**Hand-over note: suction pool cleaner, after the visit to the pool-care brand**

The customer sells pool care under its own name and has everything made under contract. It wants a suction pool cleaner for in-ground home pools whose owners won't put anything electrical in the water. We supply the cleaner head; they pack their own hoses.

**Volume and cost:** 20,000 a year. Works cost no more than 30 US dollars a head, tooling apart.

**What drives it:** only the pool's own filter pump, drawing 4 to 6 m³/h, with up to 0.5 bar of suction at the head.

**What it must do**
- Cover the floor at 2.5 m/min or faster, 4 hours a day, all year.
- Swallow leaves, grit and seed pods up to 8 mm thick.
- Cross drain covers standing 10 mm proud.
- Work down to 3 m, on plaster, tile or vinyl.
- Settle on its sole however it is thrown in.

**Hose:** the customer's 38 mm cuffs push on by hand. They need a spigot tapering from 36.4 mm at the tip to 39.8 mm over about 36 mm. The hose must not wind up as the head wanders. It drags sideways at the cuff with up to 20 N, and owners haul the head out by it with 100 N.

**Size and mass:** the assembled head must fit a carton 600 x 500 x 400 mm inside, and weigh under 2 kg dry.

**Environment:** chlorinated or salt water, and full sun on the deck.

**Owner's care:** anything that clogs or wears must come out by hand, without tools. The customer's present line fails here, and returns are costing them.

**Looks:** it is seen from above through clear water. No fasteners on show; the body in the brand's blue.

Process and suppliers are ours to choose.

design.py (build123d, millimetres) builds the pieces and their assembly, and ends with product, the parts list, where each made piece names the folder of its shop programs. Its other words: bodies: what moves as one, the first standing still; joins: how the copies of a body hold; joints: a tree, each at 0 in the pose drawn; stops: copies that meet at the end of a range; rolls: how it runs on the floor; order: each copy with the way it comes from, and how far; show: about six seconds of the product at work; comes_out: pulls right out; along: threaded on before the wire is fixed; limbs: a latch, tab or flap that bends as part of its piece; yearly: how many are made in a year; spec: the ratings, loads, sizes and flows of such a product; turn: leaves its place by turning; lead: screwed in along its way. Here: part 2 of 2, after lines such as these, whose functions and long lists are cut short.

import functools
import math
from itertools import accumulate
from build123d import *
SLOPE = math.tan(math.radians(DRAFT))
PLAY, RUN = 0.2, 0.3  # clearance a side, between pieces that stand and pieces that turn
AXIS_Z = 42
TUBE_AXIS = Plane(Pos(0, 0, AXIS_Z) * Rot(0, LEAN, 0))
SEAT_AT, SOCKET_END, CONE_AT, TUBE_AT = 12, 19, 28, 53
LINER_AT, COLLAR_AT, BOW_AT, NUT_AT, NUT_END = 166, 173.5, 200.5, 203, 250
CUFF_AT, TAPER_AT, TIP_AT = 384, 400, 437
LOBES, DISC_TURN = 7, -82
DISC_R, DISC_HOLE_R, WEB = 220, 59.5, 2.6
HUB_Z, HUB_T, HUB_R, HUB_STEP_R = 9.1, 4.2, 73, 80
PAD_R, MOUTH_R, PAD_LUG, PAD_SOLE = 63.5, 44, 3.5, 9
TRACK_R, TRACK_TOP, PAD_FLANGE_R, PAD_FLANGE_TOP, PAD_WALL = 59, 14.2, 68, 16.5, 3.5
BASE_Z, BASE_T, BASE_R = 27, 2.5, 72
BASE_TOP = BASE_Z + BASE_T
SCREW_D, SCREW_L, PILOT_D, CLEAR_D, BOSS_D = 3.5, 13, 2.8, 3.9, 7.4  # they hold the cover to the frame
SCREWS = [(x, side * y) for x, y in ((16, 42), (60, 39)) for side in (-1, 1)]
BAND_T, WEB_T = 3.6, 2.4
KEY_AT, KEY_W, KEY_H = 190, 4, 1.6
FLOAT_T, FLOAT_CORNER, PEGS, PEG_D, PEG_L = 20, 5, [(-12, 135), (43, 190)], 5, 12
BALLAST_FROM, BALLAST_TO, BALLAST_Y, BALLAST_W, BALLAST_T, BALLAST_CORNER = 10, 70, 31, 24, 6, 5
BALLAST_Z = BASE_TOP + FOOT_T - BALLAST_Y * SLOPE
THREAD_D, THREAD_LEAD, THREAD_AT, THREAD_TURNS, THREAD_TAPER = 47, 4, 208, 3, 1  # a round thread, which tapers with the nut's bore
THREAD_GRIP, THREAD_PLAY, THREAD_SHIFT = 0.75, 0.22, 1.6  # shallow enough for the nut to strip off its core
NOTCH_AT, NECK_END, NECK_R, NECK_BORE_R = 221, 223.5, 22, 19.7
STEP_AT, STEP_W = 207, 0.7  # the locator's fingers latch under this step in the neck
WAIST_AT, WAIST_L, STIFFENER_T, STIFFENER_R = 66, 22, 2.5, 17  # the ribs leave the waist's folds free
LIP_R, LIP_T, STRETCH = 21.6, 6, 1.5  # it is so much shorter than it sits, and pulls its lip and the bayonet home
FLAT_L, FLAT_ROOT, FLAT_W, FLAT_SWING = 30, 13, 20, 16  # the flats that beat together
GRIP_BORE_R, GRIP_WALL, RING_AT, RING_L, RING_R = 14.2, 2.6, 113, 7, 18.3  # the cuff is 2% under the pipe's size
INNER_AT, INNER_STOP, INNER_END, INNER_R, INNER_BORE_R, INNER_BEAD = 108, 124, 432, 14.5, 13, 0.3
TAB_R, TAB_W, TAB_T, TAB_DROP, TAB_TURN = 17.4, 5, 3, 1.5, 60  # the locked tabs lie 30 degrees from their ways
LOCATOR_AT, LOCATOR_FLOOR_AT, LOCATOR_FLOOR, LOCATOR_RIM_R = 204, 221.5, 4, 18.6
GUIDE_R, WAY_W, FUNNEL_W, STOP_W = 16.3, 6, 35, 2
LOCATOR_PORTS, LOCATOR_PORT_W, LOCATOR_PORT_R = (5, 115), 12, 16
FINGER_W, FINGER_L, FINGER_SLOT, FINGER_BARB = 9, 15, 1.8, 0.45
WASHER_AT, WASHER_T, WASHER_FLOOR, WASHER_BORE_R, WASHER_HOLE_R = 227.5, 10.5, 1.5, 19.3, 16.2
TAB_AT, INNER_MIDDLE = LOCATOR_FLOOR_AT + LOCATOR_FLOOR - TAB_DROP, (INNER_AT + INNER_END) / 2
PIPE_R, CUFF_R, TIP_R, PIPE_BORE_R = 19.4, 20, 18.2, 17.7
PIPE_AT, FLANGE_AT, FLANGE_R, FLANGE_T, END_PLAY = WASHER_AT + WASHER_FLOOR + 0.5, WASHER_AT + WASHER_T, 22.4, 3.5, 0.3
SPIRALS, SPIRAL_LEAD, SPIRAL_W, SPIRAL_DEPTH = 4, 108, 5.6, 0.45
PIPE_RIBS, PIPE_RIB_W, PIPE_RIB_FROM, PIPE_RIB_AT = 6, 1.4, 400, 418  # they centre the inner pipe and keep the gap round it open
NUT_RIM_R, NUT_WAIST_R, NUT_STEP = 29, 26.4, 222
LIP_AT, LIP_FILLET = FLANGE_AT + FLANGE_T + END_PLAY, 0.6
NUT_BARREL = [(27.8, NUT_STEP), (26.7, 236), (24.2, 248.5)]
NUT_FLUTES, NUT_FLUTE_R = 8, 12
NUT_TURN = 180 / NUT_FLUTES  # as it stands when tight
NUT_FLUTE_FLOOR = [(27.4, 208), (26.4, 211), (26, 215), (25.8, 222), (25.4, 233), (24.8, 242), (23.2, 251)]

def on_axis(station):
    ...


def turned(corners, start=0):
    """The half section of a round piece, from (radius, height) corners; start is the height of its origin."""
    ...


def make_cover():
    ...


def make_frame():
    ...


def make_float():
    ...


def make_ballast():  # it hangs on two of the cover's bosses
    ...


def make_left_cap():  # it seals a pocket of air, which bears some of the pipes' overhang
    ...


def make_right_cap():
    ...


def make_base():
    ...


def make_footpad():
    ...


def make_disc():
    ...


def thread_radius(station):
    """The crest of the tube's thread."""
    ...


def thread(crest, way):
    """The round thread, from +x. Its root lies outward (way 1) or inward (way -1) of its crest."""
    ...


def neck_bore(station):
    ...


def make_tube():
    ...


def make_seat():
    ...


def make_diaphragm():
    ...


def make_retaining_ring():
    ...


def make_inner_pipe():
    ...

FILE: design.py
def locator_ways():
    """The two ways for the tabs, and the funnels under them, whose flanks turn the pipe into line."""
    foot, top = LOCATOR_AT - NECK_END, LOCATOR_FLOOR_AT - NECK_END
    with BuildPart() as ways:
        with BuildSketch(Plane.XZ):
            flank = [(FUNNEL_W / 2 + 1, foot), (FUNNEL_W / 2, foot + 1.5), (WAY_W / 2, top), (WAY_W / 2 - 0.05, top + LOCATOR_FLOOR)]
            Polygon(*flank, *((-x, z) for x, z in reversed(flank)), align=None)
        extrude(amount=NECK_R, both=True)
        revolve(turned([(0, foot), (TAB_R + 0.7, foot), (TAB_R + 0.35, top + LOCATOR_FLOOR), (0, top + LOCATOR_FLOOR)]), mode=Mode.INTERSECT)
    return ways.part


def make_locator():
    skirt, bore, floor = NECK_BORE_R - 0.15, INNER_R + PLAY, LOCATOR_FLOOR_AT + LOCATOR_FLOOR
    with BuildPart() as locator:
        revolve(turned([(skirt - 1.2, LOCATOR_AT), (skirt - 0.3, LOCATOR_AT), (skirt, STEP_AT - 1), (neck_bore(NECK_END) - 0.15, NECK_END),  # skirt
                        (FLANGE_R, NECK_END), (FLANGE_R, WASHER_AT), (LOCATOR_RIM_R, WASHER_AT), (LOCATOR_RIM_R - 0.1, floor),  # rim
                        (bore, floor), (bore + 0.05, LOCATOR_FLOOR_AT), (GUIDE_R, LOCATOR_FLOOR_AT - 4),  # floor, with a lead-in for the pipe
                        (GUIDE_R + 0.2, LOCATOR_AT + 4)], NECK_END))
        with BuildSketch():  # keys
            Circle(NECK_R - 0.1)
            Rectangle(THREAD_D, KEY_W, mode=Mode.INTERSECT)
            Circle(skirt - 0.8, mode=Mode.SUBTRACT)
        extrude(amount=NOTCH_AT + 0.3 - NECK_END)
        with BuildPart():  # the barbs of two fingers
            barb, ledge = NECK_BORE_R + FINGER_BARB, STEP_AT - PLAY
            revolve(turned([(skirt - 0.6, LOCATOR_AT), (skirt - 0.3, LOCATOR_AT), (barb, ledge - 0.6), (barb, ledge), (skirt - 0.6, ledge)], NECK_END))
            Box(FINGER_W, THREAD_D, THREAD_D, mode=Mode.INTERSECT)
        with BuildSketch(Plane.XY.offset(LOCATOR_AT - NECK_END)):  # the slots beside them
            with GridLocations(FINGER_W + FINGER_SLOT, 1, 2, 1):
                Rectangle(FINGER_SLOT, THREAD_D)
        extrude(amount=FINGER_L, taper=1, mode=Mode.SUBTRACT)
        add(locator_ways(), mode=Mode.SUBTRACT)
        with BuildSketch(Plane.XY.offset(floor - NECK_END)):  # ports to the diaphragm's chamber
            for angle in LOCATOR_PORTS:
                Rectangle(THREAD_D, LOCATOR_PORT_W, rotation=angle)
            Circle(LOCATOR_PORT_R, mode=Mode.INTERSECT)
        extrude(amount=-2 * LOCATOR_FLOOR - 1, taper=-1, mode=Mode.SUBTRACT)
        with BuildSketch(Plane.XY.offset(TAB_AT - NECK_END)):  # recesses in which the tabs settle
            Circle(TAB_R + 0.4)
            Rectangle(THREAD_D, TAB_W + 2 * RUN, rotation=TAB_TURN, mode=Mode.INTERSECT)
        extrude(amount=TAB_DROP, mode=Mode.SUBTRACT)
        with BuildSketch(Plane.XY.offset(floor - NECK_END)):  # stops, so that the pipe turns one way, and only as far as the recesses
            for angle, aside in ((TAB_TURN, -TAB_W / 2 - RUN - STOP_W / 2), (90, WAY_W / 2 + STOP_W / 2)):
                with PolarLocations(0, 2, angle), Locations((TAB_R, aside)):
                    Rectangle(TAB_R, STOP_W)
            Circle(LOCATOR_RIM_R + 1, mode=Mode.INTERSECT)
            Circle(LOCATOR_PORT_R + 0.1, mode=Mode.SUBTRACT)
        extrude(amount=WASHER_AT - floor, taper=2)
    return locator.part


def make_thrust_washer():  # its wide face lies over the tabs, so that they can't leave their recesses; its bore is the pipe's lower bearing
    with BuildPart() as washer:
        revolve(turned([(WASHER_HOLE_R, 0), (FLANGE_R, 0), (FLANGE_R - 0.1, WASHER_T - 0.6), (FLANGE_R - 0.5, WASHER_T),
                        (WASHER_BORE_R + 0.5, WASHER_T), (WASHER_BORE_R, WASHER_T - 0.6),
                        (WASHER_BORE_R - 0.1, WASHER_FLOOR), (WASHER_HOLE_R + 0.05, WASHER_FLOOR)]))
    return washer.part


def pipe_bore(station):
    return PIPE_BORE_R - (station - PIPE_AT) * SLOPE * 0.85


def make_outer_pipe():
    top, spigot = FLANGE_AT + FLANGE_T, WASHER_BORE_R - PLAY
    with BuildPart() as pipe:
        revolve(turned([(PIPE_BORE_R, PIPE_AT), (spigot - 0.3, PIPE_AT), (spigot - 0.08, PIPE_AT + 0.6),  # journal
                        (spigot, FLANGE_AT), (FLANGE_R, FLANGE_AT), (FLANGE_R, top - 0.3), (FLANGE_R - 0.3, top),  # flange
                        (CUFF_R, top), (CUFF_R, NUT_END - 0.5), (PIPE_R, NUT_END), (PIPE_R, CUFF_AT - 1),
                        (CUFF_R, CUFF_AT), (CUFF_R - 0.1, TAPER_AT), (TIP_R, TIP_AT - 0.6), (TIP_R - 0.5, TIP_AT),  # 38 mm hose cuff
                        (pipe_bore(TIP_AT), TIP_AT)], PIPE_AT))
        with BuildPart(mode=Mode.PRIVATE) as spiral:
            length, start = CUFF_AT - NUT_END - 2.5, NUT_END + 0.5 - PIPE_AT
            groove = Wire.make_polygon([(PIPE_R - SPIRAL_DEPTH, 0, start), *((PIPE_R + 0.2, side * SPIRAL_W / 2, start) for side in (-1, 1))])
            add(Solid.extrude_linear_with_rotation(Face(groove), (0, 0, start), (0, 0, length), -360 * length / SPIRAL_LEAD))
        with PolarLocations(0, SPIRALS, 20):
            add(spiral.part, mode=Mode.SUBTRACT)
        with BuildPart(mode=Mode.PRIVATE) as rib:
            crest, root = INNER_R + PLAY, pipe_bore(PIPE_RIB_FROM) + 0.2
            extrude(turned([(root, PIPE_RIB_FROM), (root, TIP_AT), (crest, TIP_AT), (crest + (TIP_AT - PIPE_RIB_AT) * SLOPE, PIPE_RIB_AT)], PIPE_AT),
                    amount=PIPE_RIB_W / 2, both=True)
        with PolarLocations(0, PIPE_RIBS):
            add(rib.part)
    return pipe.part


def make_hand_nut():
    journal, room = CUFF_R + PLAY, FLANGE_R + PLAY
    mouth, bore = (thread_radius(station) + THREAD_PLAY for station in (NUT_AT + 0.6, NUT_STEP + 2))
    with BuildPart() as nut:
        with BuildSketch(Plane.XZ) as section:
            with BuildLine():
                barrel = [(r, s - NUT_AT) for r, s in NUT_BARREL]
                ThreePointArc(*barrel)
                Polyline(barrel[-1], *((r, s - NUT_AT) for r, s in [
                    (NUT_BARREL[-1][0] - 1.3, NUT_END), (journal, NUT_END), (journal + 0.14, LIP_AT + 0.2), (journal + 0.3, LIP_AT), (room, LIP_AT),  # lip
                    (room + 0.2, WASHER_AT + 2), (bore, NUT_STEP + 2), (mouth, NUT_AT + 0.6), (mouth + 0.5, NUT_AT),  # bore
                    (NUT_RIM_R, NUT_AT), (NUT_RIM_R, NUT_AT + 1.6), (NUT_RIM_R - 1, NUT_AT + 2), (NUT_RIM_R - 1, NUT_AT + 3),  # stepped rim
                    (NUT_WAIST_R + 0.6, NUT_AT + 4), (NUT_WAIST_R, NUT_STEP - 0.3)]), barrel[0])
            make_face()
            fillet(section.vertices().sort_by_distance((room, LIP_AT - NUT_AT))[0], LIP_FILLET)
        revolve()
        with BuildPart(mode=Mode.PRIVATE) as flute:
            for radius, station in NUT_FLUTE_FLOOR:
                with BuildSketch(Plane.XY.offset(station - NUT_AT)):
                    with Locations((radius + NUT_FLUTE_R, 0)):
                        Circle(NUT_FLUTE_R)
            loft()
        with PolarLocations(0, NUT_FLUTES, 180 / NUT_FLUTES):
            add(flute.part, mode=Mode.SUBTRACT)
        with Locations(Pos(0, 0, THREAD_AT - THREAD_SHIFT - NUT_AT) * Rot(0, 0, 90 - NUT_TURN)):
            add(thread(thread_radius(THREAD_AT - THREAD_SHIFT) - THREAD_GRIP, 1))
    return nut.part


def make_screw():  # pan-head screw for plastics
    with BuildPart() as screw:
        revolve(turned([(0, -SCREW_L), (0.35, -SCREW_L), (SCREW_D / 2, 2.8 - SCREW_L), (SCREW_D / 2, 0), (3.3, 0), (3.3, 1.7), (2.25, 2.9), (0, 2.9)]))
    return screw.part


if __name__ == "__main__":
    block, ballast, screw = make_float(), make_ballast(), make_screw()
    assembly = Compound(children=[
        make_frame(),  # Frame-1
        make_cover(),  # Cover-1
        Pos(0, 0, BASE_Z) * make_base(),  # Base-1
        make_footpad(),  # Footpad-1
        Rot(0, 0, DISC_TURN) * make_disc(),  # Disc-1
        *[Pos(0, side * (WEB_T + FLOAT_T) / 2, 0) * Rot(90, 0, 0) * block for side in (-1, 1)],  # Float
        *[Pos(0, 0, BALLAST_Z + BALLAST_T / 2) * Rot(flip, 0, 0) * ballast for flip in (180, 0)],  # Ballast
        Pos(0, WEB_T / 2, 0) * make_left_cap(),  # Left cap-1
        Pos(0, -WEB_T / 2, 0) * make_right_cap(),  # Right cap-1
        on_axis(TUBE_AT) * make_tube(),  # Tube-1
        on_axis(SEAT_AT) * make_seat(),  # Seat-1
        on_axis(SEAT_AT) * make_diaphragm(),  # Diaphragm-1
        on_axis(RING_AT) * make_retaining_ring(),  # Retaining ring-1
        on_axis(INNER_AT) * Rot(0, 0, TAB_TURN) * make_inner_pipe(),  # Inner pipe-1
        on_axis(NECK_END) * make_locator(),  # Locator-1
        on_axis(WASHER_AT) * make_thrust_washer(),  # Thrust washer-1
        on_axis(PIPE_AT) * make_outer_pipe(),  # Outer pipe-1
        on_axis(NUT_AT) * Rot(0, 0, NUT_TURN) * make_hand_nut(),  # Hand nut-1
        *[Pos(x, y, BASE_TOP) * Rot(180, 0, 0) * screw for x, y in SCREWS],  # Screw
    ])

BLUE = "#1c22a8 plastic"
UP_TUBE = list(TUBE_AXIS.z_dir)
DOWN_TUBE = list(-TUBE_AXIS.z_dir)
PIVOT, OUTLET = [0, 0, AXIS_Z], list(on_axis(TIP_AT - 2).position)
BEATS, STRIDE = 6, 9  # the diaphragm shuts so often a second, and each jolt slides the cleaner so far
FLATS = {"upper inlet flat": (-1, -1), "lower inlet flat": (1, -1), "upper outlet flat": (-1, 1), "lower outlet flat": (1, 1)}
SUCTION = 0.5  # bar under the pool's pressure, with the diaphragm shut

product = {
    "name": "Diaphragm suction pool cleaner",
    "yearly": 20000,
    "pieces": {
        "Frame": {"folder": "frame", "material": "ASA", "finish": BLUE},
        "Cover": {"folder": "cover", "material": "ASA", "finish": BLUE},
        "Base": {"folder": "base", "material": "ASA", "finish": "#b9b9bd plastic"},
        "Footpad": {"folder": "footpad", "material": "TPU", "finish": "#35363a plastic"},
        "Disc": {"folder": "disc", "material": "TPU", "finish": "#505153 plastic"},
        "Float": {"folder": "float", "material": "foam", "finish": "#2a2a30 plastic"},  # expanded polyethylene beads, 40 g/l
        "Ballast": {"folder": "ballast", "material": "zinc", "finish": "black paint"},
        "Left cap": {"folder": "left_cap", "material": "ASA", "finish": BLUE},
        "Right cap": {"folder": "right_cap", "material": "ASA", "finish": BLUE},
        "Tube": {"folder": "tube", "material": "ASA", "finish": BLUE},
        "Seat": {"folder": "seat", "material": "ASA", "finish": BLUE},
        "Diaphragm": {"folder": "diaphragm", "material": "silicone", "finish": "#e8e4d8 rubber"},
        "Retaining ring": {"folder": "retaining_ring", "material": "PP", "finish": "white plastic"},
        "Inner pipe": {"folder": "inner_pipe", "material": "ABS", "finish": BLUE},
        "Locator": {"folder": "locator", "material": "PP", "finish": "#707074 plastic"},
        "Thrust washer": {"folder": "thrust_washer", "material": "HDPE", "finish": "white plastic"},
        "Outer pipe": {"folder": "outer_pipe", "material": "copolyester", "finish": "#171a8c plastic"},  # the deep blue is translucent
        "Hand nut": {"folder": "hand_nut", "material": "PP", "finish": "silver plastic"},  # its silver is moulded in and not a coat
        "Screw": {"bought": "TAPPING 3.5x13", "material": "stainless steel 316", "finish": "stainless steel"},
    },
    "bodies": {"head": ["Frame-1"], "disc": ["Disc-1"], "outer pipe": ["Outer pipe-1"], "hand nut": ["Hand nut-1"]},
    "joins": [["Seat-1", "Tube-1", "glue"], ["Seat-1", "Frame-1", "glue"], ["Tube-1", "Frame-1", "snap"],
              ["Left cap-1", "Frame-1", "glue"], ["Right cap-1", "Frame-1", "glue"], ["Float-1", "Frame-1", "press"], ["Float-2", "Frame-1", "press"],
              ["Base-1", "Frame-1", "snap"], ["Cover-1", "Base-1", "snap"], ["Footpad-1", "Base-1", "snap"],
              ["Diaphragm-1", "Inner pipe-1", "press"], ["Retaining ring-1", "Diaphragm-1", "snap"], ["Locator-1", "Tube-1", "snap"],
              ["Inner pipe-1", "Locator-1", "snap"]],  # a bayonet: the pipe is lifted against the diaphragm's pull, turned and let go
    "joints": [
        {"name": "disc", "type": "hinge", "on": "head", "moves": "disc", "at": [0, 0, HUB_Z], "axis": [0, 0, 1]},
        {"name": "swivel", "type": "hinge", "on": "head", "moves": "outer pipe", "at": list(on_axis(FLANGE_AT).position), "axis": UP_TUBE},
        {"name": "nut", "type": "screw", "on": "head", "moves": "hand nut", "at": list(on_axis(NUT_AT).position), "axis": UP_TUBE, "pitch": THREAD_LEAD,
         "range": [0, 360 * (THREAD_TURNS + 1)], "comes_out": True},
    ],
    "stops": [{"joint": "nut", "at": 0, "between": ["Hand nut-1", "Tube-1"]}],
    "limbs": [{"name": name, "of": "Diaphragm-1", "range": [0, FLAT_SWING],
               "box": [[min(side, LIP_R * side), -FLAT_W / 2, WAIST_AT - SEAT_AT + min(way * FLAT_L, 0)],
                       [max(side, LIP_R * side), FLAT_W / 2, WAIST_AT - SEAT_AT + max(way * FLAT_L, 0)]],
               "at": list(TUBE_AXIS.from_local_coords((side * FLAT_ROOT, 0, WAIST_AT + way * FLAT_L))), "axis": [0, side * way, 0]}
              for name, (side, way) in FLATS.items()],
    "rolls": {"along": [1, 0, 0], "wheels": []},  # it has no wheels, and slides on its footpad in jolts
    "order": [
        {"put": ["Frame-1"]},
        {"put": ["Float-1"], "from": [0, -1, 0], "travel": 50},
        {"put": ["Right cap-1"], "from": [0, -1, 0], "travel": 40},
        {"put": ["Float-2"], "from": [0, 1, 0], "travel": 50},
        {"put": ["Left cap-1"], "from": [0, 1, 0], "travel": 40},
        {"group": "chamber", "steps": [
            {"put": ["Tube-1"]},
            {"put": ["Seat-1"], "from": DOWN_TUBE, "travel": 20}]},
        {"put": ["@chamber"], "from": UP_TUBE, "travel": 210},
        {"group": "hood", "steps": [
            {"put": ["Cover-1"]},
            {"put": ["Ballast-1", "Ballast-2"], "from": [0, 0, -1], "travel": 20}]},
        {"put": ["@hood"], "from": [0, 0, 1], "travel": 210},
        {"put": ["Screw-1", "Screw-2", "Screw-3", "Screw-4"], "from": [0, 0, -1], "travel": 30},
        {"put": ["Locator-1"], "from": UP_TUBE, "travel": 30},
        {"put": ["Base-1"], "from": [0, 0, -1], "travel": 40},
        {"put": ["Footpad-1"], "from": [0, 0, -1], "travel": 30},
        {"group": "valve", "steps": [
            {"put": ["Diaphragm-1"]},
            {"put": ["Retaining ring-1"], "from": UP_TUBE, "travel": 20},
            {"put": ["Inner pipe-1"], "from": UP_TUBE, "travel": 25}]},
        {"put": ["@valve"], "from": DOWN_TUBE, "travel": 500, "turn": {"at": PIVOT, "axis": UP_TUBE, "angle": 90 - TAB_TURN}},
        {"put": ["Thrust washer-1"], "from": UP_TUBE, "travel": 210},
        {"put": ["Outer pipe-1"], "from": UP_TUBE, "travel": 210},
        {"put": ["Hand nut-1"], "from": UP_TUBE, "travel": 240, "lead": THREAD_LEAD, "at": PIVOT},
        {"put": ["Disc-1"], "from": [0, 0, -1], "travel": 30},
    ],
    "show": [{"move": {**dict.fromkeys(FLATS, FLAT_SWING * (k % 2)), "roll": STRIDE * ((k + 1) // 2),
                       "disc": 3 * k, "swivel": 5 * k}, "seconds": 1 / (2 * BEATS)} for k in range(1, 12 * BEATS + 1)],
    "spec": {
        "size": [None, 2 * DISC_R, 360],
        "grams": 1400,
        "flows": [{"of": "water", "bar": SUCTION, "in": [0, 0, TRACK_TOP], "out": OUTLET, "bore": 15},  # from the footpad's mouth
                  {"of": "water", "bar": SUCTION, "in": [2 - PAD_R, 0, PAD_SOLE / 2], "out": OUTLET, "bore": PAD_SOLE - 1}],  # from a port, with the pad on the floor
        "loads": [{"in": "Tube-1", "bar": SUCTION},  # the pressure acts from outside
                  {"on": "Seat-1", "newtons": 60, "way": UP_TUBE},  # the jolt of each beat
                  {"on": "Outer pipe-1", "newtons": 100, "way": UP_TUBE, "at": list(on_axis(TAPER_AT).position)},  # hauled out by its hose, full of water
                  {"on": "Outer pipe-1", "newtons": 20, "way": [0, 1, 0], "at": list(on_axis(TAPER_AT).position)}],  # the hose's drag
    },
}
